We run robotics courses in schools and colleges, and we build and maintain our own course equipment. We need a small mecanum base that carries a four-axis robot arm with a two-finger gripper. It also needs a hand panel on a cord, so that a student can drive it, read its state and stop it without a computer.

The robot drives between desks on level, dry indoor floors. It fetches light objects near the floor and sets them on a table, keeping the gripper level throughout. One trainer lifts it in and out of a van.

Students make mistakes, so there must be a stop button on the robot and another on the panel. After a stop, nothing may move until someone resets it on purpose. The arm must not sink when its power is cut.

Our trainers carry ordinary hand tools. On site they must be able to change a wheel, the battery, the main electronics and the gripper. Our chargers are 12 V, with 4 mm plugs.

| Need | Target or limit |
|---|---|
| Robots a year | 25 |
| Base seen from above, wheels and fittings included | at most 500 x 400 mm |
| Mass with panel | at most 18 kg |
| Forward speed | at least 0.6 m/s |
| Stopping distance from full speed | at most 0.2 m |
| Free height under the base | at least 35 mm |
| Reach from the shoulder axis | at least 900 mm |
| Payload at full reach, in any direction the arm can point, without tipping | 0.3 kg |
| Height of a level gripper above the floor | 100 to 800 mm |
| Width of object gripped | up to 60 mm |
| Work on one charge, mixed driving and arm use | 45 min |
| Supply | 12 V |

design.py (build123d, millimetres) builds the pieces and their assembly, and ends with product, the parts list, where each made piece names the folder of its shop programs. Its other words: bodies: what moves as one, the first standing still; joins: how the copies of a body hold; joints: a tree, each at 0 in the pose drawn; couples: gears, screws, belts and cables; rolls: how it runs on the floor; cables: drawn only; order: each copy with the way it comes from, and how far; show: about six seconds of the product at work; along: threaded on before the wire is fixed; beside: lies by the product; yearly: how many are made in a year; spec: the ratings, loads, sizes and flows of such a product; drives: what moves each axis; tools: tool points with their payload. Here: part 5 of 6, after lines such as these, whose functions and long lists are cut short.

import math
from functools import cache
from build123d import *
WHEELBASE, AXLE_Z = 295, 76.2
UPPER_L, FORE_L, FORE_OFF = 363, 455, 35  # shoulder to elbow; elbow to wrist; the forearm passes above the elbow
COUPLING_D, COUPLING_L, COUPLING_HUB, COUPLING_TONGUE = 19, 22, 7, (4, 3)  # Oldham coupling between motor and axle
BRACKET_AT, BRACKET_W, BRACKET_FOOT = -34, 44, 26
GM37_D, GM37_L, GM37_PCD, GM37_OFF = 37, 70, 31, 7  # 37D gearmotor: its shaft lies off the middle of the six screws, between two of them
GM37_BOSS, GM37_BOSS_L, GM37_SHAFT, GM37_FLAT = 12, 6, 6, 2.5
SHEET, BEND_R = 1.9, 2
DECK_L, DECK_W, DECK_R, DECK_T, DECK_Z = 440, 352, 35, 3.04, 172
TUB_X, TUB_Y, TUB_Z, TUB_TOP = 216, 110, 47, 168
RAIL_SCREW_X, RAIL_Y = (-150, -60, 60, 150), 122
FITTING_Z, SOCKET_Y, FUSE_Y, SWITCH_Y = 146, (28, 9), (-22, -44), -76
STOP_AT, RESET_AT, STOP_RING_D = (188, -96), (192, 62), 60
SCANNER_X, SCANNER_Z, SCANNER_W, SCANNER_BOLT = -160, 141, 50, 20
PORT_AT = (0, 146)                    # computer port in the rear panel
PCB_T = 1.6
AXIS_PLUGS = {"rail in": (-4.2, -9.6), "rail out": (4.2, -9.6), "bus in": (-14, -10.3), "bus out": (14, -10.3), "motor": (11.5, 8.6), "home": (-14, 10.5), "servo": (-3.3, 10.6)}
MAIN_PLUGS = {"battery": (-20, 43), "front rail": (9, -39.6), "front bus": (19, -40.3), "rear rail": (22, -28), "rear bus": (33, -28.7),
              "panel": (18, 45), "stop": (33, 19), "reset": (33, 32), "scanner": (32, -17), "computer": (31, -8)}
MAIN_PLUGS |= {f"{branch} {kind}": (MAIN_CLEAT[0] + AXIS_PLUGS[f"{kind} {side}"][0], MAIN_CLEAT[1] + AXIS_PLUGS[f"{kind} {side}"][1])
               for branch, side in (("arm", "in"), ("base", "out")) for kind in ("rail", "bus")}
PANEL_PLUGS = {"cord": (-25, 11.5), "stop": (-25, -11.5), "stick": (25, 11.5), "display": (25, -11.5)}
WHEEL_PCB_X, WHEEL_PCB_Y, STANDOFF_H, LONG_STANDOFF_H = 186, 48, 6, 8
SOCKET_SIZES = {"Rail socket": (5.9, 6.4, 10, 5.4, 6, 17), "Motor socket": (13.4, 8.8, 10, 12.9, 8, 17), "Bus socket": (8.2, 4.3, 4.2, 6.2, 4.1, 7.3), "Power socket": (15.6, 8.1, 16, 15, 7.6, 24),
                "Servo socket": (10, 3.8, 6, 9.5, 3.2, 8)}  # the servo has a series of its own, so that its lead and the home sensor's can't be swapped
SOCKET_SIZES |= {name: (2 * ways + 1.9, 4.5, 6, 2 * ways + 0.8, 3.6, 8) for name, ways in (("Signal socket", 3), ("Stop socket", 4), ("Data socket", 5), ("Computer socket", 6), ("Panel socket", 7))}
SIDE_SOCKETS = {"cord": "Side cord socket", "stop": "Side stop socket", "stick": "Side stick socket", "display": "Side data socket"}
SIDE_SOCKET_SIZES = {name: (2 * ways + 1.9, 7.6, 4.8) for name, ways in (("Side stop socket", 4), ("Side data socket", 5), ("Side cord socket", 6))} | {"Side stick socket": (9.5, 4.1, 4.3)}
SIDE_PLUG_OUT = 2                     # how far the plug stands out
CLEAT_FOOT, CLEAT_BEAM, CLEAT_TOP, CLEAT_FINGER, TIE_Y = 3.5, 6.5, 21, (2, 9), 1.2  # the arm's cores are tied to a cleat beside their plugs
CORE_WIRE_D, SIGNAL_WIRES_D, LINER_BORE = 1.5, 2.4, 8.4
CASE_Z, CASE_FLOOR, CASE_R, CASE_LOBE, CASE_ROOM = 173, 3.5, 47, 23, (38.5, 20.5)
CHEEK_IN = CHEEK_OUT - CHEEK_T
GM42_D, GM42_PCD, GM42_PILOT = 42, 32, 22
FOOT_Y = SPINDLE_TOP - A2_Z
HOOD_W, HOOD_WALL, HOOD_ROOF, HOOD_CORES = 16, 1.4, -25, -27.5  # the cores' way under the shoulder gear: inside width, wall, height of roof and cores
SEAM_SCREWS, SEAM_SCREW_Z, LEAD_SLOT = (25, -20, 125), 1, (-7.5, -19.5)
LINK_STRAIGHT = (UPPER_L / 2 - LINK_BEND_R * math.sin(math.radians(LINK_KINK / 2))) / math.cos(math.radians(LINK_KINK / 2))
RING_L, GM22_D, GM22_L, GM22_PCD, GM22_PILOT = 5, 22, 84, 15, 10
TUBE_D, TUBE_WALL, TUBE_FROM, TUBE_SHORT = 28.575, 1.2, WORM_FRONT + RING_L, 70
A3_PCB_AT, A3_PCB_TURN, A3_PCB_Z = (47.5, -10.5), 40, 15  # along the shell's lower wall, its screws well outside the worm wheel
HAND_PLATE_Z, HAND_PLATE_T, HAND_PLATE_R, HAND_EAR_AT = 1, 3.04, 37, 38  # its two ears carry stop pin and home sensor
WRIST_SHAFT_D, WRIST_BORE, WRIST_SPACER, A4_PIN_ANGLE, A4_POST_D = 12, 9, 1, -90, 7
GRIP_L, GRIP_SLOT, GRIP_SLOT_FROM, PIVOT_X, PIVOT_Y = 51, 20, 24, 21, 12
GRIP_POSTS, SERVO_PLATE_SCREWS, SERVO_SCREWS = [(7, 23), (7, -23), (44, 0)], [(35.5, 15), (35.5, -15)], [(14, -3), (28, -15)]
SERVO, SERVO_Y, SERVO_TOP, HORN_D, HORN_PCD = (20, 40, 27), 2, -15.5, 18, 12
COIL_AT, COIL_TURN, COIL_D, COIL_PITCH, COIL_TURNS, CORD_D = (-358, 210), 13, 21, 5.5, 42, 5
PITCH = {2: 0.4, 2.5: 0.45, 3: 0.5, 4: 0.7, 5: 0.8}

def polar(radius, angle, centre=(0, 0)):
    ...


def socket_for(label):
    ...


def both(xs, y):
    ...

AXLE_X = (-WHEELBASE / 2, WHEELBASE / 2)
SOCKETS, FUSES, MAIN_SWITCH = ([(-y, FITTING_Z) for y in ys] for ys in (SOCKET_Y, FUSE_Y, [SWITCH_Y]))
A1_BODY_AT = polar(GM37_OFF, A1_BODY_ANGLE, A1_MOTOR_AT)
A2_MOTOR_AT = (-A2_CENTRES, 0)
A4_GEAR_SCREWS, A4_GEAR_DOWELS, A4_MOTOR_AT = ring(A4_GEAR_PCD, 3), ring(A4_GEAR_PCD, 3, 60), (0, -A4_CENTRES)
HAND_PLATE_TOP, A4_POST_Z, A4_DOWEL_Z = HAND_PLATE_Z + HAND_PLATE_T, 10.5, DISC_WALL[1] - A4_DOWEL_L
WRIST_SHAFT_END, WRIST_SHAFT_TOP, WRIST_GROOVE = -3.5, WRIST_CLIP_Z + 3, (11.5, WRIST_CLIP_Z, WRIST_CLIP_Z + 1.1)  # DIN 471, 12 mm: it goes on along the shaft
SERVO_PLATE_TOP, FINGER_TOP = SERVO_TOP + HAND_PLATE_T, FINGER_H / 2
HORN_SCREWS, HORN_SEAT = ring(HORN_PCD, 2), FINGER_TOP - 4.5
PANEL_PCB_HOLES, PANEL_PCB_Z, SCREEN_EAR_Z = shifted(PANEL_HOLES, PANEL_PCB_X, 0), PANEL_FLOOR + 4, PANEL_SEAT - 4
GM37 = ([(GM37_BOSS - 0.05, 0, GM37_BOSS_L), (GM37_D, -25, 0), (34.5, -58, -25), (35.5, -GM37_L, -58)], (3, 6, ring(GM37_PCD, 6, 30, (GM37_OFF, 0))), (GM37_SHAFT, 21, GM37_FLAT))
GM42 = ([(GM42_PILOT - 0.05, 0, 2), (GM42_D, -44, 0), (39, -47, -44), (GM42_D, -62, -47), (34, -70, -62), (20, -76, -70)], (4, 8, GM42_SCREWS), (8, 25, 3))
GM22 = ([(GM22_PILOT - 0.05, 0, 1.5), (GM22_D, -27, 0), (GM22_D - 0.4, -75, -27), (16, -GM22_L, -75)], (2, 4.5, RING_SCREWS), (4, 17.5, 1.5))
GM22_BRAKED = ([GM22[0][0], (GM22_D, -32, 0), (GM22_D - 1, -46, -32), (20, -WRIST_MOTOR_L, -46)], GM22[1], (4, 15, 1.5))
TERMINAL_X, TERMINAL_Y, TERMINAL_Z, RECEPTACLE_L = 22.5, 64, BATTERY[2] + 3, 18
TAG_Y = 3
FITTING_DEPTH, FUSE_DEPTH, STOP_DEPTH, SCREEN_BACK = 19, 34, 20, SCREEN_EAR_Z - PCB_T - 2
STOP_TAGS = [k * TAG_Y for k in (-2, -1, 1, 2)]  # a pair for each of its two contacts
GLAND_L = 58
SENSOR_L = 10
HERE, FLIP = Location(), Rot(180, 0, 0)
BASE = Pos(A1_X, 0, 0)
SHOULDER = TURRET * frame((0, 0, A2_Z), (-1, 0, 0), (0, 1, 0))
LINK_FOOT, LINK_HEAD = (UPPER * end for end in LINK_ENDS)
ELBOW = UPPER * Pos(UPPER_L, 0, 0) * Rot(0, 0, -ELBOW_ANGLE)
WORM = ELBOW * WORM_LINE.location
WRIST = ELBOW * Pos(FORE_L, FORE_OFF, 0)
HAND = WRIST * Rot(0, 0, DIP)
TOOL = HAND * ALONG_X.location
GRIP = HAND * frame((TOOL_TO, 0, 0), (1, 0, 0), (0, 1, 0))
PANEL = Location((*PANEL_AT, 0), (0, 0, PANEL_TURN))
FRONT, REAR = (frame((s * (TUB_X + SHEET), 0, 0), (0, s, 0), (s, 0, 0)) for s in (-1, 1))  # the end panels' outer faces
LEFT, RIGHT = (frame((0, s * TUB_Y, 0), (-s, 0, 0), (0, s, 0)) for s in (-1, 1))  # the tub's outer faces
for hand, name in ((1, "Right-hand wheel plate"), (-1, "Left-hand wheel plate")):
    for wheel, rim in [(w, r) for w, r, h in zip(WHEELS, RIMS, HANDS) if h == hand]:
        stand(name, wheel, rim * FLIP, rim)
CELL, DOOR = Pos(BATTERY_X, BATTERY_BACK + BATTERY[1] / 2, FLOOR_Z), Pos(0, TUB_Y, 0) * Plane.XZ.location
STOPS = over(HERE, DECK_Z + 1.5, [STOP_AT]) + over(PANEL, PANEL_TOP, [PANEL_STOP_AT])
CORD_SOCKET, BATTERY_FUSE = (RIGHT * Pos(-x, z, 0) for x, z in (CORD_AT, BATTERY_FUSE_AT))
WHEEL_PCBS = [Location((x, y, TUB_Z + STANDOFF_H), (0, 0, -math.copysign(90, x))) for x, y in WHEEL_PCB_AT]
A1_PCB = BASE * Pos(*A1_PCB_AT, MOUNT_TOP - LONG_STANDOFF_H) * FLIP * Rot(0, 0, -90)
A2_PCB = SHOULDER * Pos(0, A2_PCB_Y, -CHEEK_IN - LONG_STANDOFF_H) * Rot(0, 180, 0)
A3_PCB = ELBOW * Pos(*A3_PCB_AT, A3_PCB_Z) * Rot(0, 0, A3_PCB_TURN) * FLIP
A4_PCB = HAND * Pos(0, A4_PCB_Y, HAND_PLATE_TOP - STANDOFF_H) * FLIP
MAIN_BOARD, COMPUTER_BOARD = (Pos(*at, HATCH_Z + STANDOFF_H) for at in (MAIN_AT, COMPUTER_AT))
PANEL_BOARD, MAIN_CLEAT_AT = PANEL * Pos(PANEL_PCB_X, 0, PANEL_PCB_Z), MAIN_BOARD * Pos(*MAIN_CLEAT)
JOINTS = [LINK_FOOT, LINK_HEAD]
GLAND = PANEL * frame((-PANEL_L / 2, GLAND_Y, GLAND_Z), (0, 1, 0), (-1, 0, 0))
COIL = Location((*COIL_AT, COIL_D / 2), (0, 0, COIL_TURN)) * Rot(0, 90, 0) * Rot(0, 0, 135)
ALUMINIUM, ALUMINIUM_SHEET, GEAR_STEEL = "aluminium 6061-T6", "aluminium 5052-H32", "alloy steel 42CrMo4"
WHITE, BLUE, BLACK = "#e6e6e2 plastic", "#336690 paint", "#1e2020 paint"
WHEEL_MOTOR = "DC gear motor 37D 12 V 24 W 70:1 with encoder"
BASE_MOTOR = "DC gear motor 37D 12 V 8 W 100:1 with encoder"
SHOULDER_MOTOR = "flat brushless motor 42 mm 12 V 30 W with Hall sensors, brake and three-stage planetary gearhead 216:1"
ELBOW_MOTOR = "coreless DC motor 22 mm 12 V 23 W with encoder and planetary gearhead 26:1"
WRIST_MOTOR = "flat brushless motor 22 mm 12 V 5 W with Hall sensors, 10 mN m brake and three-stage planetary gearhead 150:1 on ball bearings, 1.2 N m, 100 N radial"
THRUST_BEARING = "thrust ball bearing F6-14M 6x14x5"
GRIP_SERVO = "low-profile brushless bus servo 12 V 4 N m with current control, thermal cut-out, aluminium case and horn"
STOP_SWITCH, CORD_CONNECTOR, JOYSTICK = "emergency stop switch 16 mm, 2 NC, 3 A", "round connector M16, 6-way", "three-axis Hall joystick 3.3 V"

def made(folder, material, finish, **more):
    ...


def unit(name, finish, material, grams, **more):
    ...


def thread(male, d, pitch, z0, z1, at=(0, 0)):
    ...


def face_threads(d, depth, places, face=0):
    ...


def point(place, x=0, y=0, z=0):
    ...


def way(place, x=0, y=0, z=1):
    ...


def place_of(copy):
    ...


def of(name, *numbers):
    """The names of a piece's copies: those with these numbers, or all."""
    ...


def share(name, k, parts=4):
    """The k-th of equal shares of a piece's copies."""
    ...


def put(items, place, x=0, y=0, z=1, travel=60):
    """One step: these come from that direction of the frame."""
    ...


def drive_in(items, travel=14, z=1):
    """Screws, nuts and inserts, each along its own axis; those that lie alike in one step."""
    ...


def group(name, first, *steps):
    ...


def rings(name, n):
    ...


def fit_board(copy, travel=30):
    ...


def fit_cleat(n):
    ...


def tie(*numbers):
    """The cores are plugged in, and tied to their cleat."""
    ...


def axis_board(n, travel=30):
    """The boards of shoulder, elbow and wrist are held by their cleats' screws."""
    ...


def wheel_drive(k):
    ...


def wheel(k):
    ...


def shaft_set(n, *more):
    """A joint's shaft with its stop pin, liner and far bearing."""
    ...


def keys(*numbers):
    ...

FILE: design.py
CHASSIS_ORDER = [
    {"put": ["Tub-1"]}, *drive_in(of("Wall nut") + of("Floor nut"), 5), *drive_in(of("Floor standoff"), 8, -1),
    *[step for k in range(4) for step in wheel_drive(k)], *[step for n in range(1, 5) for step in axis_board(n, 120)],
    *[step for n in (1, 2) for step in group(f"strap {n}", f"Battery strap-{n}", drive_in(of("Strap nut", 2 * n - 1, 2 * n), 5)) + put(f"@strap {n}", HERE, travel=130)],
    *group("battery stop", "Battery stop-1", drive_in(of("Strap nut", 5, 6), 5)), *put("@battery stop", HERE, travel=130), *drive_in(of("Strap screw")),
    *put(["Cord socket-1", "Cord plug-1"], RIGHT, travel=22), *put("Battery fuse-1", RIGHT, travel=42), *drive_in(of("Nut M16", 4), 18), *drive_in(of("Nut M12", 4), 40),
    *group("board hatch", "Board hatch-1", drive_in(of("Hatch standoff"), 8, -1), drive_in(of("Antenna window"), 8), fit_board("Main board-1"), put("Computer-1", HERE, travel=10),
           drive_in(of("Board screw", *range(11, 19)), 8), fit_cleat(4), tie(6, 7)),
    *put("@board hatch", HERE, z=-1, travel=35), *drive_in(of("Hatch screw", 1, 2, 3, 4)),
    *put(of("End bar", 1, 2), FRONT, travel=20), *put(of("End bar", 3, 4), REAR, travel=20),
    *group("scanner", "Scanner bar-1", put("Scanner-1", HERE, travel=10), drive_in(of("Scanner screw"), 18)), *put("@scanner", FRONT, travel=85), *drive_in(of("Bar screw")),
    *put(of("Arm member"), HERE, travel=20), *group("left rail", "Rail-1", drive_in(of("Rail nut")[::2], 5)), *put("@left rail", LEFT, travel=10),
    *group("right rail", "Rail-2", drive_in(of("Rail nut")[1::2], 5)), *put("@right rail", RIGHT, travel=10), *drive_in(of("Rail screw")),
    *group("front", "Front panel-1", put(["Red socket-1", "Black socket-1", "Charging fuse-1", "Main fuse-1", "Main switch-1"], FRONT, travel=26),
           drive_in(of("Nut M8") + of("Nut M12", 1, 2) + of("Nut M20"), 24)), *put("@front", FRONT, travel=30),
    *group("rear", "Rear panel-1", put("Computer port-1", REAR, travel=26), drive_in(of("Nut M16", 3), 24)), *put("@rear", REAR, travel=30), *drive_in(of("End panel screw")),
    *[step for k in range(4) for step in wheel(k)],
    *group("battery", "Battery-1", drive_in(of("Battery receptacle"), 10)), *put("@battery", RIGHT, travel=160),
    *group("battery hatch", "Battery hatch-1", drive_in(of("Battery pad"), 4)), *put("@battery hatch", RIGHT, travel=8), *drive_in(of("Hatch screw", 5, 6, 7)),
    *group("right side", "Side panel-1", drive_in(of("Side panel nut", 2, 4), 5)), *put("@right side", RIGHT, travel=90),
    *group("left side", "Side panel-2", drive_in(of("Side panel nut", 1, 3), 5)), *put("@left side", LEFT, travel=90), *drive_in(of("Side panel screw")),
    *group("deck", "Deck-1", put(["Stop ring-1", "Reset button-1"], HERE, travel=26), put(["Stop switch-1", "Stop button-1"], HERE, travel=27),
           drive_in(["Nut M16-1", "Nut M12-3"], 24)), *put("@deck", HERE), *drive_in(of("Deck screw")),
]
ARM_ORDER = [
    *group("mount", "Mount plate-1", drive_in(of("Mount standoff"), 10, -1), drive_in(of("Case dowel"), 11, -1), put(rings("Base pinion bearing", 1), HERE, z=-1, travel=6),
           group("housing", "Spindle housing-1", put(rings("Spindle bearing", 2), HERE, travel=8)), put("@housing", HERE, travel=8), drive_in(of("Housing screw")),
           # A sleeve through the open lower seat backs the upper inner ring; the lower bearing follows, pushed on both its rings.
           put("Spindle-1", HERE, travel=40), put(rings("Spindle bearing", 1), HERE, z=-1, travel=10),
           group("base gear", "Base gear-1", drive_in(["Base stop pin-1", "Magnet-1"], 10)), put("@base gear", HERE, z=-1, travel=15), drive_in(of("Base gear screw"), 18),
           group("gear case", "Gear case-1", put(["Base motor-1", "Base motor shaft-1"], HERE, z=-1, travel=24), drive_in(of("Base motor screw")),
                 put("Base pinion-1", HERE, travel=16), drive_in(["Home sensor-1"], 8)),
           put("@gear case", HERE, z=-1, travel=24), drive_in(of("Case screw"), 20), axis_board(5)),
    *put(of("Pillar"), HERE, travel=10), *put("@mount", HERE, travel=80), *drive_in(of("Mount bolt"), 38),
    *group("foot", "Shoulder block-1", drive_in(of("Shoulder dowel"), 26)), *put("@foot", HERE, travel=10), *drive_in(of("Shoulder bolt"), 28), *drive_in(["Spindle liner-1"], 76),
    *group("motor plate", "Shoulder plate-1", drive_in(of("Shoulder standoff"), 12, -1), put(rings("Joint bearing", 1), SHOULDER, z=-1, travel=6),
           drive_in(["Shoulder cable bush-1"], 6, -1), drive_in(["Home sensor-2"], 8)),
    *put("@motor plate", SHOULDER, z=-1, travel=25), *drive_in(of("Shoulder plate screw", 1, 2)),
    *shaft_set(1, group("far plate", "Shoulder plate-2", put(rings("Pinion bearing", 1), SHOULDER, travel=6)), put("@far plate", SHOULDER, z=-1, travel=35), keys(1, 2),
               group("shoulder gear", "Shoulder gear-1", drive_in(["Magnet-2"], 4)), put("@shoulder gear", SHOULDER, z=-1, travel=30)),
    *put("@shaft 1", SHOULDER, travel=35), *drive_in(of("Shoulder plate screw", 3, 4)), *drive_in(["Clip shim-1"], 6), *drive_in(["Joint circlip-1"], 6),
    *group("shoulder motor", ["Shoulder motor-1", "Shoulder motor shaft-1"], put("Motor adapter-1", SHOULDER, travel=28), drive_in(of("Shoulder motor screw"), 12),
           put("Shoulder pinion-1", SHOULDER, travel=20)),
    *put("@shoulder motor", SHOULDER, z=-1, travel=36), *drive_in(of("Adapter screw")), *axis_board(6),
    *group("back", "Shoulder back-1", drive_in(of("Shoulder insert"), 6)), *put("@back", SHOULDER, travel=50), *drive_in(of("Back screw")),
    *group("link", "Upper link-1", *[[*group(f"plug {n}", f"Link plug-{n}", put(share("Link sleeve", n - 1, 2), SHOULDER, travel=25)),
                                      *put(f"@plug {n}", JOINTS[n - 1], -1, 0, 0, 42)] for n in (1, 2)]),
    *put("@link", SHOULDER, travel=10), *drive_in(share("Link washer", 0, 2), 4), *drive_in(share("Link screw", 0, 2), 38),
    *group("elbow", "Elbow yoke-1", put(["Thrust bearing housing washer-1", "Thrust bearing shaft washer-1"], WORM, travel=85),
           group("worm set", ["Elbow motor-1", "Elbow motor shaft-1"], put("Motor ring-1", WORM, z=-1, travel=20), drive_in(of("Elbow motor screw"), 8),
                 group("worm", "Worm-1", put(rings("Worm neck bearing", 1), WORM, travel=7), put(rings("Worm end bearing", 1), WORM, z=-1, travel=12)),
                 put("@worm", WORM, z=-1, travel=15), drive_in(of("Worm set screw"), 7)),
           put("@worm set", WORM, travel=85), drive_in(of("Ring set screw") + ["Home sensor-3"], 12), drive_in(of("Yoke pin"), 6),
           group("worm wheel", "Worm wheel-1", drive_in(["Magnet-3"], 4)), put("@worm wheel", ELBOW, 0, -1, 0),
           shaft_set(2, put("Joint shim-2", ELBOW, z=-1, travel=30), keys(3)), put("@shaft 2", ELBOW, travel=35),
           put("Joint shim-1", ELBOW, z=-1, travel=10), put(rings("Joint bearing", 3), ELBOW, z=-1, travel=10), drive_in(["Clip shim-2"], 4), drive_in(["Joint circlip-2"], 4),
           group("shell", "Elbow shell-1", drive_in(of("Elbow insert") + of("Board insert", 1, 2), 6), axis_board(7, 45)), put("@shell", ELBOW, travel=55), drive_in(of("Shell screw")),
           put("Forearm tube-1", WORM, travel=112), drive_in(of("Tube clamp screw"), 18),
           [{"put": ["Slot grommet-1"], "path": [way(ELBOW, 0, -5.5, 0), way(ELBOW, -12, 0, 0), way(ELBOW, z=-40)]}]),
    *put("@elbow", ELBOW, z=-1, travel=10), *drive_in(share("Link washer", 1, 2), 4), *drive_in(share("Link screw", 1, 2), 38),
    *group("sleeve", "Wrist sleeve-1", drive_in(of("Sleeve insert") + ["Magnet-4"], 6), drive_in(of("Sleeve pin"), 8)),

    *put("@sleeve", WRIST, travel=35), *put("Sleeve clamp-1", WRIST, z=-1, travel=16), *drive_in(of("Sleeve clamp screw")),
    *group("wrist", "Hand plate-1", drive_in(of("Hand standoff"), 8, -1), drive_in(of("Hand plate nut") + of("Wrist stop pin") + of("Bridge dowel"), 5),
           put("Wrist shaft-1", HAND, travel=10), drive_in(of("Wrist nut"), 8), drive_in(["Wrist cable liner-1"], 30),
           put(["Wrist motor-1", "Wrist motor shaft-1"], HAND, z=-1, travel=17), drive_in(of("Wrist motor screw"), 8), put("Wrist pinion-1", HAND, travel=11),
           group("wrist gear", "Wrist gear-1", drive_in(of("Wrist gear dowel"), 6), put(rings("Wrist bearing", 1), WRIST, z=-1, travel=6), put(rings("Wrist bearing", 2), WRIST, travel=6)),
           put("@wrist gear", WRIST, travel=19), drive_in(of("Wrist spacer"), 6), drive_in(of("Wrist clip"), 6),
           group("bridge", "Pinion bridge-1", put(rings("Wrist pinion bearing", 1), HAND, z=-1, travel=14)), put("@bridge", HAND, travel=22), drive_in(of("Bridge screw"), 12),
           drive_in(["Home sensor-4"], 12), axis_board(8)),
    *put("@wrist", HAND, z=-1, travel=45), *drive_in(of("Washer plate"), 14), *drive_in(of("Wrist gear screw")),
    # All joints are together and all covers still off: the cores are plugged in and tied, and each axis is tried.
    *tie(1, 2, 3, 4, 5),
    *put("Shoulder dome-1", SHOULDER, z=-1, travel=105), *drive_in(of("Dome screw"), 8),
    *put("Saddle cap-1", ELBOW, z=-1, travel=28), *put("Elbow plate-1", ELBOW, z=-1, travel=6), *drive_in(of("Elbow plate screw"), 8), *drive_in(of("Saddle screw"), 32),
    *put("Wrist cap-1", WRIST, travel=8), *drive_in(of("Wrist cap screw")),
    *group("hand", "Hand housing-1", drive_in(of("Hand insert"), 6),
           group("tool flange", "Tool flange-1", drive_in(of("Tool pin"), 9)), put("@tool flange", TOOL, travel=8), drive_in(of("Tool flange screw"))),
    *put("@hand", HAND, z=-1, travel=92), *drive_in(of("Hand housing screw"), 40),
    *group("gripper", "Gripper body-1", drive_in(of("Gripper insert"), 6),
           group("servo", ["Servo-1", "Servo horn-1"], group("servo plate", "Servo plate-1", drive_in(of("Finger pin"), 5)), put("@servo plate", GRIP, travel=10), drive_in(of("Servo screw"), 8)),
           put("@servo", GRIP), drive_in(of("Servo plate screw")),
           group("driven finger", "Driven finger-1", drive_in(["Finger pad-1"], 3)), put("@driven finger", GRIP, travel=25), drive_in(of("Horn screw"), 20),
           group("idle finger", "Idle finger-1", drive_in(["Finger pad-2"], 3)), put("@idle finger", GRIP, travel=30),
           put("Gripper lid-1", GRIP, travel=36), drive_in(of("Gripper lid screw"), 24)),
    *put("@gripper", TOOL, travel=12), *drive_in(of("Tool set screw"), 10),
    # The servo's lead is plugged in through the housing's window before the lid goes on.
    *put("Hand lid-1", HAND, z=-1, travel=23), *drive_in(of("Hand lid screw")),
]
PANEL_ORDER = [
    *group("panel", "Panel base-1", drive_in(of("Board insert", 3, 4), 6), drive_in(of("Panel foot"), 4, -1), put("Cord gland-1", GLAND), drive_in(of("Nut M12", 5), 10),
           fit_board("Panel board-1"), drive_in(of("Board screw", 19, 20), 8),
           group("panel top", "Panel top-1", drive_in(of("Panel insert") + of("Display insert"), 6), put("Display-1", HERE, z=-1, travel=25), drive_in(of("Display screw"), 8),
                 put(["Stop switch-2", "Stop button-2"], HERE, travel=27), put(["Joystick-1", "Joystick lever-1"], HERE, travel=27), drive_in(["Nut M16-2", "Nut M36-1"], 24)),
           put("@panel top", HERE, travel=28), drive_in(of("Panel screw"), 16)),
    *put("@panel", HERE, travel=40), *put("Coiled cord-1", HERE, travel=25),
]


def joined(items, to, how):
    """Each of items with its share of to."""
    to = [to] if isinstance(to, str) else to
    return [[item, to[k * len(to) // len(items)], how] for k, item in enumerate(items)]


PRESSED = {"Bracket nut": of("Motor bracket"), "Wall nut": "Tub-1", "Floor nut": "Tub-1", "Floor standoff": "Tub-1", "Strap nut": of("Battery strap") + ["Battery stop-1"],
           "Side panel nut": of("Side panel", 2, 1, 2, 1), "Mount standoff": "Mount plate-1", "Case dowel": "Mount plate-1", "Shoulder standoff": "Shoulder plate-1",
           "Shoulder dowel": "Shoulder block-1", "Hand standoff": "Hand plate-1", "Finger pin": "Servo plate-1", "Base stop pin": "Base gear-1", "Stop pin": of("Joint shaft"),
           "Shoulder insert": "Shoulder back-1", "Elbow insert": "Elbow shell-1", "Sleeve insert": "Wrist sleeve-1", "Hand insert": "Hand housing-1",
           "Gripper insert": "Gripper body-1", "Panel insert": "Panel top-1", "Display insert": "Panel top-1", "Board insert": ["Elbow shell-1", "Panel base-1"],
           "Rail nut": of("Rail") * len(RAIL_SCREW_X), "Hatch standoff": "Board hatch-1", "Pinion bearing outer ring": "Shoulder plate-2", "Pinion bearing inner ring": "Shoulder pinion-1",
           "Wheel bearing outer ring": of("Bearing block"), "Wheel bearing inner ring": of("Wheel axle"),
           "Spindle bearing outer ring": "Spindle housing-1", "Spindle bearing inner ring": "Spindle-1",
           "Joint bearing outer ring": of("Shoulder plate") + of("Elbow yoke", 1, 1), "Joint bearing inner ring": of("Joint shaft"),
           "Worm end bearing inner ring": "Worm-1", "Worm neck bearing outer ring": "Elbow yoke-1", "Worm neck bearing inner ring": "Worm-1",
           "Wrist bearing outer ring": "Wrist gear-1", "Wrist bearing inner ring": "Wrist shaft-1",
           "Base pinion bearing outer ring": "Mount plate-1", "Base pinion bearing inner ring": "Base pinion-1",
           "Wrist pinion bearing outer ring": "Pinion bridge-1",
           "Yoke pin": "Elbow yoke-1", "Wrist gear dowel": "Wrist gear-1", "Bridge dowel": "Hand plate-1", "Hand plate nut": "Hand plate-1",
           "Wrist stop pin": "Hand plate-1", "Tool pin": "Tool flange-1", "Battery receptacle": "Battery-1"}
GLUED = {"Magnet": ["Base gear-1", "Shoulder gear-1", "Worm wheel-1", "Wrist sleeve-1"], "Finger pad": ["Driven finger-1", "Idle finger-1"], "Panel foot": "Panel base-1",
         "Battery pad": "Battery hatch-1", "Antenna window": "Board hatch-1", "Base pinion": "Base motor shaft-1", "Shoulder pinion": "Shoulder motor shaft-1", "Wrist pinion": "Wrist motor shaft-1",
         "Worm end bearing outer ring": "Elbow yoke-1", "Wrist pinion bearing inner ring": "Wrist pinion-1",
         "Sleeve pin": "Wrist sleeve-1", "Spindle liner": "Shoulder block-1", "Shoulder cable bush": "Shoulder plate-1", "Wrist cable liner": "Wrist shaft-1", "Joint liner": of("Joint shaft")}
BOARDS = of("Axis board") + ["Main board-1", "Panel board-1"]


def hinge(name, on, moves, place, **more):
    return {"name": name, "type": "hinge", "on": on, "moves": moves, "at": point(place), "axis": way(place), **more}


def run(body, place, *corners):
    """Corners of a cable's way, in a frame, fast to a body."""
    return [(body, Vector(point(place, *corner))) for corner in corners]


def inside(*corners):
    return run("chassis", HERE, *corners)


def plug(body, board_place, places, label, to, aside=0):
    """From a socket's plug, straight up to that height over its board."""
    (x, y), top = places[label], SOCKET_SIZES[socket_for(label)][-1]
    return run(body, board_place, (x + aside, y, PCB_T + top), (x + aside, y, PCB_T + to))


def cable(d, finish, *stretches):
    """A cable along straight stretches, each corner rounded to a little over three diameters."""
    corners = [corner for stretch in stretches for corner in stretch]
    ways = [(b - a).normalized() for (_, a), (_, b) in zip(corners, corners[1:])]
    through = [(*corners[0], ways[0])]
    for (body, p), a, b in zip(corners[1:], ways, ways[1:]):
        back = 3.15 * d * math.tan(math.radians(a.get_angle(b)) / 2)
        through += [(body, p - a * back, a), (body, p + b * back, b)] if back > 0.5 else [(body, p, b)]
    through.append((*corners[-1], ways[-1]))
    return {"d": d, "finish": finish, "through": [[body, [round(v, 2) for v in p], [round(v, 4) for v in w]] for body, p, w in through]}


def on_main(label, z, aside=0):
    return plug("chassis", MAIN_BOARD, MAIN_PLUGS, label, z - MAIN_BOARD.position.Z - PCB_T, aside)[::-1]


def tag(at, side, z):
    """From a solder tag behind the front panel, down to height z."""
    return run("chassis", FRONT, (at[0] + side * TAG_Y, at[1] - 1.5, -FITTING_DEPTH - 4), (at[0] + side * TAG_Y, z, -FITTING_DEPTH - 4))


def fuse_tag(side, down):
    return run("chassis", BATTERY_FUSE, (side * TAG_Y, -1.5, -FUSE_DEPTH - 4), (side * TAG_Y, -down, -FUSE_DEPTH - 4))


def pole(side, length):
    return run("chassis", CELL, *[(side * TERMINAL_X, TERMINAL_Y - RECEPTACLE_L - y, TERMINAL_Z + y / 15) for y in (0, length)])


def axis_plug(body, place, label, to):
    return plug(body, place, AXIS_PLUGS, label, to)


def panel_plug(label):
    (x, y), z, deep = PANEL_PLUGS[label], PCB_T + 2.8, SIDE_SOCKET_SIZES[SIDE_SOCKETS[label]][1]
    return run("chassis", PANEL_BOARD, *[(x + math.copysign(deep / 2 + SIDE_PLUG_OUT + out, x), y, z) for out in (0, 20)])


def coil_end(side, z):
    return run("chassis", COIL, *[((COIL_D - CORD_D) / 2, side * out, z + side * out / 9) for out in (0, 18)])


RED, DARK, GREY = "#b02020 rubber", "black rubber", "grey rubber"
LANES = [(CORE_WIRE_D, RED, -2.2, 2.95), (CORE_WIRE_D, DARK, -0.55, 5.45), (SIGNAL_WIRES_D, GREY, 1.65, 7.6)]  # across, colour, off a bundle's middle, place on a cleat


def tied(body, place, side, lane, out):
    """From a plug over the cleat's finger, and that far beyond it; side -1 is the way in."""
    d, _, _, x = lane
    (bus_x, bus_y), rail_y, z = AXIS_PLUGS["bus out"], AXIS_PLUGS["rail out"][1], CLEAT_TOP + d / 2 + 0.05
    start = [(x, rail_y, SOCKET_SIZES["Rail socket"][-1]), (x, rail_y, z)] if d == CORE_WIRE_D else [(bus_x, bus_y, SOCKET_SIZES["Bus socket"][-1]), (bus_x, bus_y, 13), (x + 1, bus_y + 1, z), (x, 0, z)]
    return run(body, place, *[(side * u, v, PCB_T + w) for u, v, w in start + [(x, out, z)]])


def abreast(body, place, across, lane, *corners):
    """One lane of a bundle whose cores lie side by side in that direction."""
    return run(body, place, *[tuple(Vector(*corner) + Vector(*across) * lane[2]) for corner in corners])


def loose_cores(lane):
    """The arm's rail and bus, from cleat to cleat: separate cores, so that a joint's turn only winds them round each other."""
    d, finish = lane[:2]
    cleat_z = CLEAT_TOP + d / 2 + 0.05 + PCB_T
    a2_z, a3_z, a4_z = -CHEEK_IN - LONG_STANDOFF_H - cleat_z, A3_PCB_Z - cleat_z, HAND_PLATE_TOP - STANDOFF_H - cleat_z
    return [cable(d, finish, tied("chassis", MAIN_CLEAT_AT, -1, lane, 14), abreast("chassis", BASE, (-1, 0, 0), lane, (16, -6, 105), (0, 0, 135), (0, 0, 165)),
                  abreast("turret", SHOULDER, (1, 0, 0), lane, (0, FOOT_Y, 0), (0, HOOD_CORES, 0), (0, HOOD_CORES, -22), (4, HOOD_CORES, a2_z)),
                  tied("turret", A2_PCB, -1, lane, 4)[::-1]),
            cable(d, finish, tied("turret", A2_PCB, 1, lane, 12), abreast("turret", SHOULDER, (-1, 0, 0), lane, (0, 0, a2_z), (0, 0, -22)),
                  abreast("upper arm", LINK_FOOT, (0, 1, 0), lane, (0, 0, 20), (0, 0, 38), (30, 0, 38), (LINK_STRAIGHT, 14, 38)),
                  abreast("upper arm", LINK_HEAD, (0, -1, 0), lane, (LINK_STRAIGHT, 14, 38), (30, 0, 38), (0, 0, 38), (0, 0, 20)),
                  abreast("forearm", ELBOW, (0, 1, 0), lane, (0, 0, -10), (0, 0, -22), (19, -17, -21), (36, -31, -13)), tied("forearm", A3_PCB, -1, lane, 12)[::-1]),
            cable(d, finish, tied("forearm", A3_PCB, 1, lane, 12), abreast("forearm", ELBOW, (0, 0, 1), lane, (80, -1, -11), (110, 9.5, -1), (126, 12, 0), (129, FORE_OFF, 0), (200, FORE_OFF + 6, 0)),
                  abreast("forearm", WRIST, (0, -1, 0), lane, (-150, 0, -6), (-85, 0, 0), (-58, 0, 12), (-45, 0, 27), (-25, 0, 28), (0, 0, 33), (0, 0, 20)),
                  abreast("hand", HAND, (-1, 0, 0), lane, (0, 0, -5), (-1, 0, a4_z)), tied("hand", A4_PCB, -1, lane, 6)[::-1])]


def wheel_feed(kind, d, z):
    """Rail or bus: from the main board to one wheel's board, and on to its neighbour's."""
    fed = lambda k, to: axis_plug("chassis", WHEEL_PCBS[k], f"{kind} in", to)[::-1]
    return [cable(d, GREY, on_main(f"front {kind}", z + 15)[::-1], inside((20, -75, z), (-120, -70, z)), fed(0, z - 55)),
            cable(d, GREY, on_main(f"rear {kind}", z + 25)[::-1], inside((125, 50, z)), fed(3, z - 55)),
            *[cable(d, GREY, axis_plug("chassis", WHEEL_PCBS[a], f"{kind} out", z - 78), fed(b, z - 78)) for a, b in ((0, 1), (3, 2))]]


MOTOR_TOP, CAP_Y = AXLE_Z + GM37_OFF + 35.5 / 2, TUB_Y + BRACKET_AT - SHEET - GM37_L + 6
BODY_Z, XT60_POLE = 6 - GM37_L, 3.6
CABLES = [
    cable(3, RED, pole(1, 12), inside((8, 64, 147), (8, 82, 108)), fuse_tag(1, 28)[::-1]),
    cable(3, RED, fuse_tag(-1, 20), inside((62, 50, 125), (58, -62, 125), (-140, -58, 122)), tag(FUSES[1], -1, 122)[::-1]),
    cable(3, RED, tag(FUSES[1], 1, 128), tag(MAIN_SWITCH[0], -1, 128)[::-1]),
    cable(3, RED, tag(MAIN_SWITCH[0], 1, 118), inside((-120, -92, 130), (70, -86, 135), (70, 40, 135)), on_main("battery", 125, XT60_POLE)),
    cable(3, DARK, pole(-1, 18), inside((4, 58, 149), (18, 60, 128)), on_main("battery", 112, -XT60_POLE)),
    cable(2, RED, tag(SOCKETS[0], 0, 130), tag(FUSES[0], -1, 130)[::-1]),
    cable(2.5, RED, tag(FUSES[0], 1, 132), run("chassis", FRONT, (FUSES[1][0] - TAG_Y, 132, -FITTING_DEPTH - 1), (FUSES[1][0] - TAG_Y, FITTING_Z - 1.5, -FITTING_DEPTH - 1.5))),
    cable(2, DARK, tag(SOCKETS[1], 0, 120), inside((-120, -52, 118), (46, -56, 118), (46, 30, 118)), on_main("battery", 100, -XT60_POLE - 2.5)),
    *wheel_feed("rail", 3.5, 112), *wheel_feed("bus", 2.5, 107),
    *[cable(3, DARK, inside((x, math.copysign(CAP_Y, y), MOTOR_TOP), (x, math.copysign(CAP_Y, y), 115)), axis_plug("chassis", place, "motor", 57)[::-1])
      for (x, y), place in zip(both(AXLE_X, 1), WHEEL_PCBS)],
    cable(2.5, RED, run("chassis", STOPS[0], (TAG_Y, 0, -STOP_DEPTH - 5), (TAG_Y, 0, -45)), on_main("stop", 140)),
    cable(2.5, GREY, inside((RESET_AT[0] + TAG_Y, RESET_AT[1], DECK_Z - FITTING_DEPTH - 5), (RESET_AT[0] + TAG_Y, RESET_AT[1], 130)), on_main("reset", 145)),
    cable(3, GREY, run("chassis", REAR, (*PORT_AT, -FITTING_DEPTH - 5), (*PORT_AT, -50)), inside((110, -85, 125)), run("chassis", COMPUTER_BOARD, (15, -40, PCB_T + 2), (15, -15, PCB_T + 2))),
    cable(3, GREY, run("chassis", COMPUTER_BOARD, (20, 11.5, PCB_T + 8.5), (20, 11.5, 40)), on_main("computer", 90)),
    cable(3, GREY, inside((SCANNER_X + SCANNER_W / 2, -12, SCANNER_Z + 6), (-105, -12, SCANNER_Z + 6), (-85, -66, 140), (95, -66, 142)), on_main("scanner", 130)),
    cable(4, GREY, run("chassis", CORD_SOCKET, (0, 0, -17), (0, 0, -32)), inside((60, 80, 135)), on_main("panel", 135)),
    *[cable(lane[0], lane[1], tied("chassis", MAIN_CLEAT_AT, 1, lane, 14), abreast("chassis", HERE, (1, 0, 0), lane, (60, 2, 100)),
            abreast("chassis", HERE, (0, -1, 0), lane, (54, -40, 130), (8, -46, 150)),
            plug("chassis", A1_PCB, AXIS_PLUGS, "rail in" if lane[0] == CORE_WIRE_D else "bus in", 30, (lane[3] - 4.2) * (lane[0] == CORE_WIRE_D))[::-1]) for lane in LANES],
    cable(3, DARK, run("chassis", BASE * Pos(*A1_BODY_AT, CASE_Z), (0, -35.5 / 2, BODY_Z), (0, -38, BODY_Z)), inside((8, -10, 151)), axis_plug("chassis", A1_PCB, "motor", 30)[::-1]),
    cable(2.5, DARK, run("chassis", place_of("Home sensor-1"), (0, 0, SENSOR_L), (0, 0, 20)), axis_plug("chassis", A1_PCB, "home", 25)[::-1]),
    *[core for lane in LANES for core in loose_cores(lane)],
    cable(2.6, RED, run("turret", SHOULDER, (*polar(GM42_D / 2, -38, A2_MOTOR_AT), -68), (*polar(GM42_D / 2 + 8.5, -38, A2_MOTOR_AT), -68), (*LEAD_SLOT, -46)),
          axis_plug("turret", A2_PCB, "motor", 25)[::-1]),
    cable(2, DARK, run("turret", place_of("Home sensor-2"), (0, 0, SENSOR_L), (0, 0, 26)), axis_plug("turret", A2_PCB, "home", 16)[::-1]),
    cable(1.5, DARK, run("forearm", place_of("Home sensor-3"), (0, 0, SENSOR_L), (0, 0, 15.3)), axis_plug("forearm", A3_PCB, "home", 34)[::-1]),
    cable(2.5, DARK, run("forearm", ELBOW, (TUBE_FROM + GM22_L, FORE_OFF, 0), (123.5, FORE_OFF, 0), (122.5, 13, 0), (96, 8, -8), (75, 2, -15)), axis_plug("forearm", A3_PCB, "motor", 29)[::-1]),
    cable(2, DARK, run("hand", HAND, (*polar(GM22_D / 2 - 0.5, 45, A4_MOTOR_AT), -32.5), (15, -3, -29)), axis_plug("hand", A4_PCB, "motor", 24)[::-1]),
    cable(2, DARK, run("hand", place_of("Home sensor-4"), (0, 0, SENSOR_L), (0, 0, 40)), axis_plug("hand", A4_PCB, "home", 27)[::-1]),
    cable(2.5, DARK, run("hand", GRIP, (PIVOT_X - SERVO[0] / 2, 0, SERVO_TOP - 3), (3, 0, SERVO_TOP - 3), (-8, 0, -5)),
          run("hand", HAND, (50, 0, -9), (36, 0, -14), (14, 0, -19.5)), axis_plug("hand", A4_PCB, "servo", 16.5)[::-1]),
    cable(2.5, RED, run("chassis", STOPS[1], (STOP_TAGS[-1] + 0.4, 0, -STOP_DEPTH - 3), (25, 0, -STOP_DEPTH - 3)), panel_plug("stop")[::-1]),
    cable(2.5, GREY, run("chassis", place_of("Joystick-1"), (-0.4, 0, -STOP_DEPTH - 3), (-30, 0, -STOP_DEPTH - 3)), panel_plug("stick")[::-1]),
    cable(2.5, GREY, run("chassis", PANEL, (50, PANEL_PLUGS["display"][1], SCREEN_BACK), (50, PANEL_PLUGS["display"][1], PANEL_PCB_Z + PCB_T + 2.8)), panel_plug("display")[:1]),
    cable(CORD_D, DARK, panel_plug("cord"), run("chassis", PANEL, (-100, -3, 17), (-122, -3, 17)), run("chassis", GLAND, (0, 0, -15), (0, 0, GLAND_L + 17)),
          inside((-553, 171, 14), (-453, 208, 8), (-400, 222, 4)), coil_end(-1, 0)[::-1]),
    cable(CORD_D, DARK, coil_end(1, COIL_TURNS * COIL_PITCH), inside((-70, 256, 6), (20, 270, 12)), run("chassis", CORD_SOCKET, (0, 0, 110), (0, 0, 32))),
]

product = {
    "name": "Slider mecanum base with service arm",
    "yearly": 25,  # an estimate: built to order for teaching and research
    # Screws in tapped metal, set screws and home sensors get threadlocker. A roller's lock nut is run up to its tab, not tightened.
    "pieces": {
        "Right-hand wheel plate": made("right_hand_wheel_plate", ALUMINIUM_SHEET, "aluminium"),
        "Left-hand wheel plate": made("left_hand_wheel_plate", ALUMINIUM_SHEET, "aluminium"),
        "Wheel spacer": made("wheel_spacer", "PA12", "black plastic"),
        "Roller tyre": made("roller_tyre", "rubber NR", "#97a3aa rubber"),
        "Roller core": made("roller_core", "PA6", "white plastic"),
        "Wheel hub": made("wheel_hub", ALUMINIUM, "aluminium"),
        "Wheel axle": made("wheel_axle", "steel C45", "blackened steel"),
        "Bearing block": made("bearing_block", ALUMINIUM, BLACK),
        "Motor bracket": made("motor_bracket", ALUMINIUM_SHEET, "aluminium"),
        "Tub": made("tub", ALUMINIUM_SHEET, "#1d1f21 paint"),
        "End bar": made("end_bar", ALUMINIUM, "aluminium"),
        "Scanner bar": made("scanner_bar", ALUMINIUM, "aluminium"),
        "Arm member": made("arm_member", ALUMINIUM, "aluminium"),
        "Rail": made("rail", "aluminium 6063-T6", "aluminium"),
        "Front panel": made("front_panel", ALUMINIUM_SHEET, BLUE),
        "Rear panel": made("rear_panel", ALUMINIUM_SHEET, BLUE),
        "Side panel": made("side_panel", ALUMINIUM_SHEET, BLUE),
        "Deck": made("deck", ALUMINIUM_SHEET, "#f2f2f2 paint"),
        "Battery hatch": made("battery_hatch", ALUMINIUM_SHEET, "#1d1f21 paint"),
        "Board hatch": made("board_hatch", ALUMINIUM_SHEET, "aluminium"),
        "Battery strap": made("battery_strap", ALUMINIUM_SHEET, "aluminium"),
        "Battery stop": made("battery_stop", ALUMINIUM_SHEET, "aluminium"),
        "Battery pad": made("battery_pad", "foam", "black foam"),
        "Axis board": made("axis_board", "FR4", "green plastic"),
        "Main board": made("main_board", "FR4", "green plastic"),
        "Panel board": made("panel_board", "FR4", "green plastic"),
        "Cable cleat": made("cable_cleat", "PA12", WHITE),
        "Pillar": made("pillar", ALUMINIUM, "aluminium"),
        "Mount plate": made("mount_plate", ALUMINIUM, "aluminium"),
        "Spindle housing": made("spindle_housing", ALUMINIUM, "aluminium"),
        "Gear case": made("gear_case", ALUMINIUM, BLACK),
        "Base pinion": made("base_pinion", GEAR_STEEL, "blackened steel"),
        "Spindle": made("spindle", "aluminium 7075-T6", "aluminium"),
        "Spindle liner": made("spindle_liner", "PA12", WHITE),
        "Base gear": made("base_gear", ALUMINIUM, "aluminium"),
        "Shoulder block": made("shoulder_block", ALUMINIUM, "aluminium"),
        "Shoulder plate": made("shoulder_plate", ALUMINIUM, "aluminium"),
        "Motor adapter": made("motor_adapter", ALUMINIUM, "aluminium"),
        "Shoulder pinion": made("shoulder_pinion", GEAR_STEEL, "steel"),
        "Shoulder gear": made("shoulder_gear", GEAR_STEEL, "steel"),
        "Shoulder dome": made("shoulder_dome", "PA12", WHITE),
        "Shoulder back": made("shoulder_back", "PA12", WHITE),
        "Joint shaft": made("joint_shaft", "aluminium 7075-T6", "aluminium"),
        "Upper link": made("upper_link", "aluminium 6063-T6", BLACK),
        "Link plug": made("link_plug", "PA12", "#1d1f21 plastic"),
        "Link sleeve": made("link_sleeve", ALUMINIUM, "aluminium"),
        "Elbow yoke": made("elbow_yoke", ALUMINIUM, "aluminium"),
        "Worm": made("worm", GEAR_STEEL, "steel"),
        "Motor ring": made("motor_ring", ALUMINIUM, "aluminium"),
        "Elbow shell": made("elbow_shell", "PA12", WHITE),
        "Saddle cap": made("saddle_cap", "PA12", WHITE),
        "Elbow plate": made("elbow_plate", ALUMINIUM_SHEET, "#948d86 paint"),
        "Forearm tube": made("forearm_tube", ALUMINIUM, BLACK),
        "Wrist sleeve": made("wrist_sleeve", "PA12", WHITE),
        "Sleeve clamp": made("sleeve_clamp", "PA12", WHITE),
        "Wrist cap": made("wrist_cap", "PA12", WHITE),
        "Wrist gear": made("wrist_gear", GEAR_STEEL, "blackened steel"),
        "Wrist shaft": made("wrist_shaft", "stainless steel 303", "stainless steel", threads=thread(True, WRIST_SHAFT_D, 0.75, HAND_PLATE_Z + 1, WRIST_SHAFT_END)),
        "Washer plate": made("washer_plate", ALUMINIUM_SHEET, "aluminium"),
        "Pinion bridge": made("pinion_bridge", ALUMINIUM, "aluminium"),
        "Hand plate": made("hand_plate", ALUMINIUM, "aluminium"),
        "Wrist pinion": made("wrist_pinion", GEAR_STEEL, "blackened steel"),
        "Hand housing": made("hand_housing", "PA12", WHITE),
        "Hand lid": made("hand_lid", "PA12", WHITE),
        "Tool flange": made("tool_flange", ALUMINIUM, "aluminium"),
        "Gripper body": made("gripper_body", "PA12", WHITE),
        "Gripper lid": made("gripper_lid", "PA12", WHITE),
        "Servo plate": made("servo_plate", ALUMINIUM, "aluminium"),
        "Driven finger": made("driven_finger", "PA12", "#161616 plastic"),
        "Idle finger": made("idle_finger", "PA12", "#161616 plastic"),
        "Finger pad": made("finger_pad", "rubber NR", "black rubber"),
        "Panel base": made("panel_base", "PA12", "#45494d plastic"),
        "Panel top": made("panel_top", "PA12", "#d2d0d6 plastic"),
        "Antenna window": made("antenna_window", "PA12", WHITE),
        "Roller axle": {"bought": "ISO4762 M4x60", "finish": "stainless steel"},
        "Wheel bolt": {"bought": "ISO7380 M4x40", "finish": "stainless steel"},
        "Hub set screw": {"bought": "ISO4026 M4x10", "finish": "blackened steel"},
        "Hub screw": {"bought": "ISO7380 M4x25", "finish": "stainless steel"},
        "Axle set screw": {"bought": "ISO4026 M4x6", "finish": "blackened steel"},
        "Block screw": {"bought": "ISO7380 M4x12", "finish": "stainless steel"},
        "Bracket screw": {"bought": "ISO7380 M4x8", "finish": "stainless steel"},
        "Wheel motor screw": {"bought": "ISO7380 M3x6", "finish": "stainless steel"},
        "Bar screw": {"bought": "ISO7380 M4x10", "finish": "stainless steel"},
        "Rail screw": {"bought": "ISO7380 M4x12", "finish": "stainless steel"},
        "End panel screw": {"bought": "ISO7380 M4x10", "finish": "stainless steel"},
        "Side panel screw": {"bought": "ISO7380 M4x8", "finish": "stainless steel"},
        "Deck screw": {"bought": "ISO10642 M4x8", "finish": "stainless steel"},
        "Strap screw": {"bought": "ISO7380 M4x8", "finish": "stainless steel"},
        "Hatch screw": {"bought": "ISO7380 M4x8", "finish": "stainless steel"},
        "Scanner screw": {"bought": "ISO4762 M3x14", "finish": "stainless steel"},
        "Board screw": {"bought": "ISO4762 M2.5x5", "finish": "stainless steel"},
        "Cleat screw": {"bought": "ISO4762 M2.5x12", "finish": "stainless steel"},
        "Mount bolt": {"bought": "ISO7380 M5x35", "finish": "stainless steel"},
        "Housing screw": {"bought": "ISO4762 M4x10", "finish": "stainless steel"},
        "Case screw": {"bought": "ISO7380 M3x18", "finish": "stainless steel"},
        "Base motor screw": {"bought": "ISO10642 M3x8", "finish": "stainless steel"},
        "Base gear screw": {"bought": "ISO4762 M3x16", "finish": "stainless steel"},
        "Shoulder bolt": {"bought": "ISO7380 M5x25", "finish": "stainless steel"},
        "Shoulder plate screw": {"bought": "ISO7380 M4x12", "finish": "stainless steel"},
        "Shoulder motor screw": {"bought": "ISO10642 M4x10", "finish": "stainless steel"},
        "Adapter screw": {"bought": "ISO4762 M4x10", "finish": "stainless steel"},
        "Dome screw": {"bought": "ISO7380 M3x6", "finish": "stainless steel"},
        "Back screw": {"bought": "ISO7380 M3x10", "finish": "stainless steel"},
        "Link screw": {"bought": "ISO7380 M4x35", "finish": "stainless steel"},
        "Worm set screw": {"bought": "ISO4026 M3x4", "finish": "blackened steel"},
        "Elbow motor screw": {"bought": "ISO4762 M2x6", "finish": "stainless steel"},
        "Ring set screw": {"bought": "ISO4026 M2.5x3", "finish": "blackened steel"},
        "Tube clamp screw": {"bought": "ISO4762 M4x16", "finish": "stainless steel"},
        "Shell screw": {"bought": "ISO7380 M3x10", "finish": "stainless steel"},
        "Elbow plate screw": {"bought": "ISO7380 M3x6", "finish": "stainless steel"},
        "Saddle screw": {"bought": "ISO4762 M3x30", "finish": "blackened steel"},
        "Sleeve clamp screw": {"bought": "ISO7380 M3x10", "finish": "stainless steel"},
        "Wrist cap screw": {"bought": "ISO7380 M3x8", "finish": "stainless steel"},
        "Wrist gear screw": {"bought": "ISO4762 M2.5x10", "finish": "stainless steel"},
        "Hand housing screw": {"bought": "ISO4762 M3x10", "finish": "stainless steel"},
        "Bridge screw": {"bought": "ISO7380 M3x10", "finish": "stainless steel"},
        "Wrist motor screw": {"bought": "ISO4762 M2x6", "finish": "stainless steel"},
        "Hand lid screw": {"bought": "ISO10642 M3x8", "finish": "stainless steel"},
        "Tool flange screw": {"bought": "ISO7380 M3x6", "finish": "stainless steel"},
        "Tool set screw": {"bought": "ISO4026 M3x8", "finish": "blackened steel"},
        "Gripper lid screw": {"bought": "ISO4762 M3x20", "finish": "stainless steel"},
        "Servo screw": {"bought": "ISO7380 M2.5x6", "finish": "stainless steel"},
        "Servo plate screw": {"bought": "ISO7380 M3x8", "finish": "stainless steel"},
        "Horn screw": {"bought": "ISO4762 M2.5x16", "finish": "stainless steel"},
        "Panel screw": {"bought": "ISO4762 M3x8", "finish": "stainless steel"},
        "Display screw": {"bought": "ISO7380 M2.5x6", "finish": "stainless steel"},
        "Roller nut": {"bought": "ISO10511 M4"},
        "Bracket nut": {"bought": "CLINCH M4"},
        "Wall nut": {"bought": "CLINCH M4"},
        "Floor nut": {"bought": "CLINCH M4"},
        "Rail nut": {"bought": "CLINCH M4"},
        "Side panel nut": {"bought": "CLINCH M4"},
        "Strap nut": {"bought": "CLINCH M4"},
        "Hand plate nut": {"bought": "CLINCH M3"},
        "Floor standoff": {"bought": "STANDOFF M2.5x6"},
        "Hatch standoff": {"bought": "STANDOFF M2.5x6"},
        "Mount standoff": {"bought": "STANDOFF M2.5x8"},
        "Shoulder standoff": {"bought": "STANDOFF M2.5x8"},
        "Hand standoff": {"bought": "STANDOFF M2.5x6"},
        "Shoulder insert": {"bought": "INSERT M3x4"},
        "Elbow insert": {"bought": "INSERT M3x4"},
        "Sleeve insert": {"bought": "INSERT M3x4"},
        "Hand insert": {"bought": "INSERT M3x4"},
        "Gripper insert": {"bought": "INSERT M3x4"},
        "Panel insert": {"bought": "INSERT M3x4"},
        "Board insert": {"bought": "INSERT M2.5x4"},
        "Display insert": {"bought": "INSERT M2.5x4"},
        "Case dowel": {"bought": "ISO2338 3x10"},
        "Shoulder dowel": {"bought": "ISO2338 3x28"},
        "Base stop pin": unit("hardened dowel pin ISO 8734 4x12", "steel", "bearing steel 100Cr6", 1.2),
        "Wrist stop pin": unit("hardened dowel pin ISO 8734 4x12", "steel", "bearing steel 100Cr6", 1.2),
        "Tool pin": {"bought": "ISO2338 3x8"},
        "Yoke pin": {"bought": "ISO2338 3x6"},
        "Sleeve pin": {"bought": "ISO2338 3x6"},
        "Wrist gear dowel": {"bought": "ISO2338 2.5x8"},
        "Bridge dowel": {"bought": "ISO2338 2.5x8"},
        "Stop pin": unit("hardened dowel pin ISO 8734 5x18", "steel", "bearing steel 100Cr6", 2.8),
        "Finger pin": {"bought": "ISO2338 4x30"},
        "Magnet": {"bought": "MAGNET 3x2"},
        "Link washer": {"bought": "ISO7089 M4"},
        "Wrist nut": unit("panel nut M12x0.75", "steel", "stainless steel 303", 1.5, threads=thread(False, WRIST_SHAFT_D, 0.75, 3, 0)),
        "Wrist spacer": unit("bearing spacer ring 12x14x1", "steel", "spring steel", 0.3),
        "Wrist clip": unit("circlip DIN 471 12x1", "blackened steel", "spring steel", 0.5, flexible=True),
        "Panel foot": {"bought": "FOOT 10x3"},
        "Shoulder cable bush": unit("flanged nylon bush for an 11 mm hole", "black plastic", "PA6", 0.3),
        "Wrist cable liner": unit("flanged nylon sleeve for a 9 mm hole", "white plastic", "PA6", 0.3),
        "Joint liner": unit("flanged nylon sleeve for a 9.5 mm hole", "white plastic", "PA6", 0.7),
        "Slot grommet": unit("rubber edge strip for 1.2 mm sheet", "black rubber", "rubber EPDM", 0.3),
        "Cable tie": unit("cable tie 2.4 mm", "black plastic", "PA6", 0.1, flexible=True),
        "Coupling hub": unit("Oldham coupling hub 19 mm, bore 6", "aluminium", "aluminium", 4.5, threads=[{"male": False, "d": 4, "pitch": PITCH[4], "from": [COUPLING_D / 2, 0, COUPLING_HUB / 2], "to": [GM37_SHAFT / 2, 0, COUPLING_HUB / 2]}]),
        "Coupling disc": unit("Oldham coupling disc 19 mm, 2.3 N m running, 10 N m breaking", "black plastic", "acetal (POM)", 2.3),
        "Worm wheel": unit("throated worm wheel, module 1, 54 teeth, for a one-start worm of 16 mm, bore 17 with keyway", "bronze", "phosphor bronze", 180),
        "Joint key": unit("parallel key DIN 6885 A 4x4x18", "steel", "steel C45", 2.1),
        "Joint shim": unit("shim ring 17x20x1", "steel", "spring steel", 0.6),
        "Clip shim": unit("shim ring 17x20x0.5", "steel", "spring steel", 0.3),
        "Joint circlip": unit("circlip DIN 471 17x1", "blackened steel", "spring steel", 0.8, flexible=True),
        "Wheel bearing inner ring": {"bought": "BEARING 608"},
        "Wheel bearing outer ring": {"bought": "BEARING 608"},
        "Worm end bearing inner ring": {"bought": "BEARING 688"},
        "Worm end bearing outer ring": {"bought": "BEARING 688"},
        "Thrust bearing housing washer": unit(THRUST_BEARING, "steel", "bearing steel 100Cr6", 2.2),
        "Thrust bearing shaft washer": unit(THRUST_BEARING, "steel", "bearing steel 100Cr6", 1.3),
        "Worm neck bearing inner ring": {"bought": "BEARING 6801"},
        "Worm neck bearing outer ring": {"bought": "BEARING 6801"},
        "Pinion bearing inner ring": {"bought": "BEARING 6801"},
        "Pinion bearing outer ring": {"bought": "BEARING 6801"},
        "Base pinion bearing inner ring": unit("ball bearing 6700-2Z 10x15x4", "steel", "bearing steel 100Cr6", 0.7),
        "Base pinion bearing outer ring": unit("ball bearing 6700-2Z 10x15x4", "steel", "bearing steel 100Cr6", 1.2),
        "Wrist pinion bearing inner ring": unit("flanged ball bearing MF106-2Z 6x10x3", "steel", "bearing steel 100Cr6", 0.3),
        "Wrist pinion bearing outer ring": unit("flanged ball bearing MF106-2Z 6x10x3", "steel", "bearing steel 100Cr6", 0.5),
        "Spindle bearing inner ring": unit("flanged ball bearing F6806-2Z 30x42x7", "steel", "bearing steel 100Cr6", 9),
        "Spindle bearing outer ring": unit("flanged ball bearing F6806-2Z 30x42x7", "steel", "bearing steel 100Cr6", 18),
        "Joint bearing inner ring": unit("flanged ball bearing F6803-2Z 17x26x5", "steel", "bearing steel 100Cr6", 3),
        "Joint bearing outer ring": unit("flanged ball bearing F6803-2Z 17x26x5", "steel", "bearing steel 100Cr6", 6),
        "Wrist bearing inner ring": unit("flanged ball bearing F6701-2Z 12x18x4", "steel", "bearing steel 100Cr6", 1.3),
        "Wrist bearing outer ring": unit("flanged ball bearing F6701-2Z 12x18x4", "steel", "bearing steel 100Cr6", 2.2),
        "Wheel motor": unit(WHEEL_MOTOR, "steel", "steel", 215, threads=face_threads(*GM37[1])),
        "Wheel motor shaft": unit(WHEEL_MOTOR, "steel", "steel", 5),
        "Base motor": unit(BASE_MOTOR, "steel", "steel", 225, threads=face_threads(*GM37[1])),
        "Base motor shaft": unit(BASE_MOTOR, "steel", "steel", 5),
        "Shoulder motor": unit(SHOULDER_MOTOR, "#4a4643 paint", "steel", 440, threads=face_threads(*GM42[1])),
        "Shoulder motor shaft": unit(SHOULDER_MOTOR, "steel", "steel", 12),
        "Elbow motor": unit(ELBOW_MOTOR, "steel", "steel", 150, threads=face_threads(*GM22[1])),
        "Elbow motor shaft": unit(ELBOW_MOTOR, "steel", "steel", 2),
        "Wrist motor": unit(WRIST_MOTOR, "steel", "steel", 112, threads=face_threads(*GM22_BRAKED[1])),
        "Wrist motor shaft": unit(WRIST_MOTOR, "steel", "steel", 2),

        "Servo": unit(GRIP_SERVO, "aluminium", "aluminium", 56, threads=face_threads(2.5, 4.5, SERVO_SCREWS, SERVO_TOP)),
        "Servo horn": unit(GRIP_SERVO, "aluminium", "aluminium", 3, threads=face_threads(2.5, 3.5, HORN_SCREWS, -FINGER_TOP)),
        "Home sensor": unit("Hall switch M4x10, 3.3 V", "brass", "brass", 1, threads=thread(True, 4, 0.7, SENSOR_L, 0)),
        "Battery": unit("sealed lead battery 12 V 7 Ah", "#202224 plastic", "ABS", 2200),
        "Battery receptacle": unit("fully insulated 6.3 mm receptacle, 20 A", "#e3ae3c plastic", "PA6", 1.5),
        "Computer": unit("single-board computer 65 x 30 with WLAN, 5 V 4 W", "green plastic", "FR4", 14),
        "Scanner": unit("laser scanner 240 degrees 4 m, RS-232, 5 V 2.5 W", "#1b1b1b plastic", "PC", 160, threads=face_threads(3, -6, both([0], SCANNER_BOLT))),
        "Red socket": unit("4 mm charging socket 24 A, red", "#b3262e plastic", "PA6", 5, threads=thread(True, 8, 0.75, 0, -FITTING_DEPTH)),
        "Black socket": unit("4 mm charging socket 24 A, black", "black plastic", "PA6", 5, threads=thread(True, 8, 0.75, 0, -FITTING_DEPTH)),
        "Charging fuse": unit("panel fuse holder with 5x20 fuse T 5 A", "black plastic", "PBT-GF30", 7, threads=thread(True, 12, 1.5, 0, -FITTING_DEPTH)),
        "Main fuse": unit("panel fuse holder with 5x20 fuse T 16 A", "black plastic", "PBT-GF30", 7, threads=thread(True, 12, 1.5, 0, -FITTING_DEPTH)),
        "Battery fuse": unit("panel fuse holder with 6.3x32 fuse T 20 A", "black plastic", "PBT-GF30", 11, threads=thread(True, 12, 1.5, 0, -FUSE_DEPTH)),
        "Main switch": unit("round rocker switch 12 V 20 A", "black plastic", "PA6", 9, threads=thread(True, 20, 1, 0, -FITTING_DEPTH)),
        "Reset button": unit("push button 12 mm, 2 A", "#a08c82 paint", "brass", 9, threads=thread(True, 12, 1.5, 0, -FITTING_DEPTH)),
        "Stop ring": unit("yellow stop plate 60 mm", "#e3ae3c plastic", "PC", 4),
        "Stop switch": unit(STOP_SWITCH, "#e3ae3c plastic", "PA6", 14, threads=thread(True, 16, 1, 0, -STOP_DEPTH)),
        "Stop button": unit(STOP_SWITCH, "#b8252a plastic", "PA6", 6),
        "Computer port": unit("USB-B panel socket M16", "black plastic", "PA6", 8, threads=thread(True, 16, 1, 0, -FITTING_DEPTH)),
        "Cord socket": unit(CORD_CONNECTOR, "chrome", "zinc", 10, threads=thread(True, 16, 1, 0, -12)),
        "Cord plug": unit(CORD_CONNECTOR, "black plastic", "PA6", 14),
        "Joystick": unit(JOYSTICK, "#232526 plastic", "PA6", 60, threads=thread(True, 36, 1.5, 0, -12)),
        "Joystick lever": unit(JOYSTICK, "#303335 plastic", "PA6", 35),
        "Display": unit("7 inch serial touch display module 181 x 108, 5 V 2.5 W", "#bcbcc4 paint", "glass", 268),
        "Cord gland": unit("cable gland M12 with bend guard", "black plastic", "PA6", 7, threads=thread(True, 12, 1.5, 0, -11)),
        "Coiled cord": unit("coiled cord 6 x 0.25 mm2", "#303234 rubber", "TPU", 70),
        "Bus socket": unit("JST GH connector 4-way, 1 A", "white plastic", "PA6", 0.3),
        "End socket": unit("JST GH connector 4-way, its plug with a 120 ohm resistor", "white plastic", "PA6", 0.3),
        "Motor socket": unit("Nano-Fit connector 2x5, 5 A", "black plastic", "PA6", 1.6),
        "Signal socket": unit("JST PH connector 3-way, 2 A", "white plastic", "PA6", 0.4),
        "Stop socket": unit("JST PH connector 4-way, 2 A", "white plastic", "PA6", 0.5),
        "Data socket": unit("JST PH connector 5-way, 2 A", "white plastic", "PA6", 0.6),
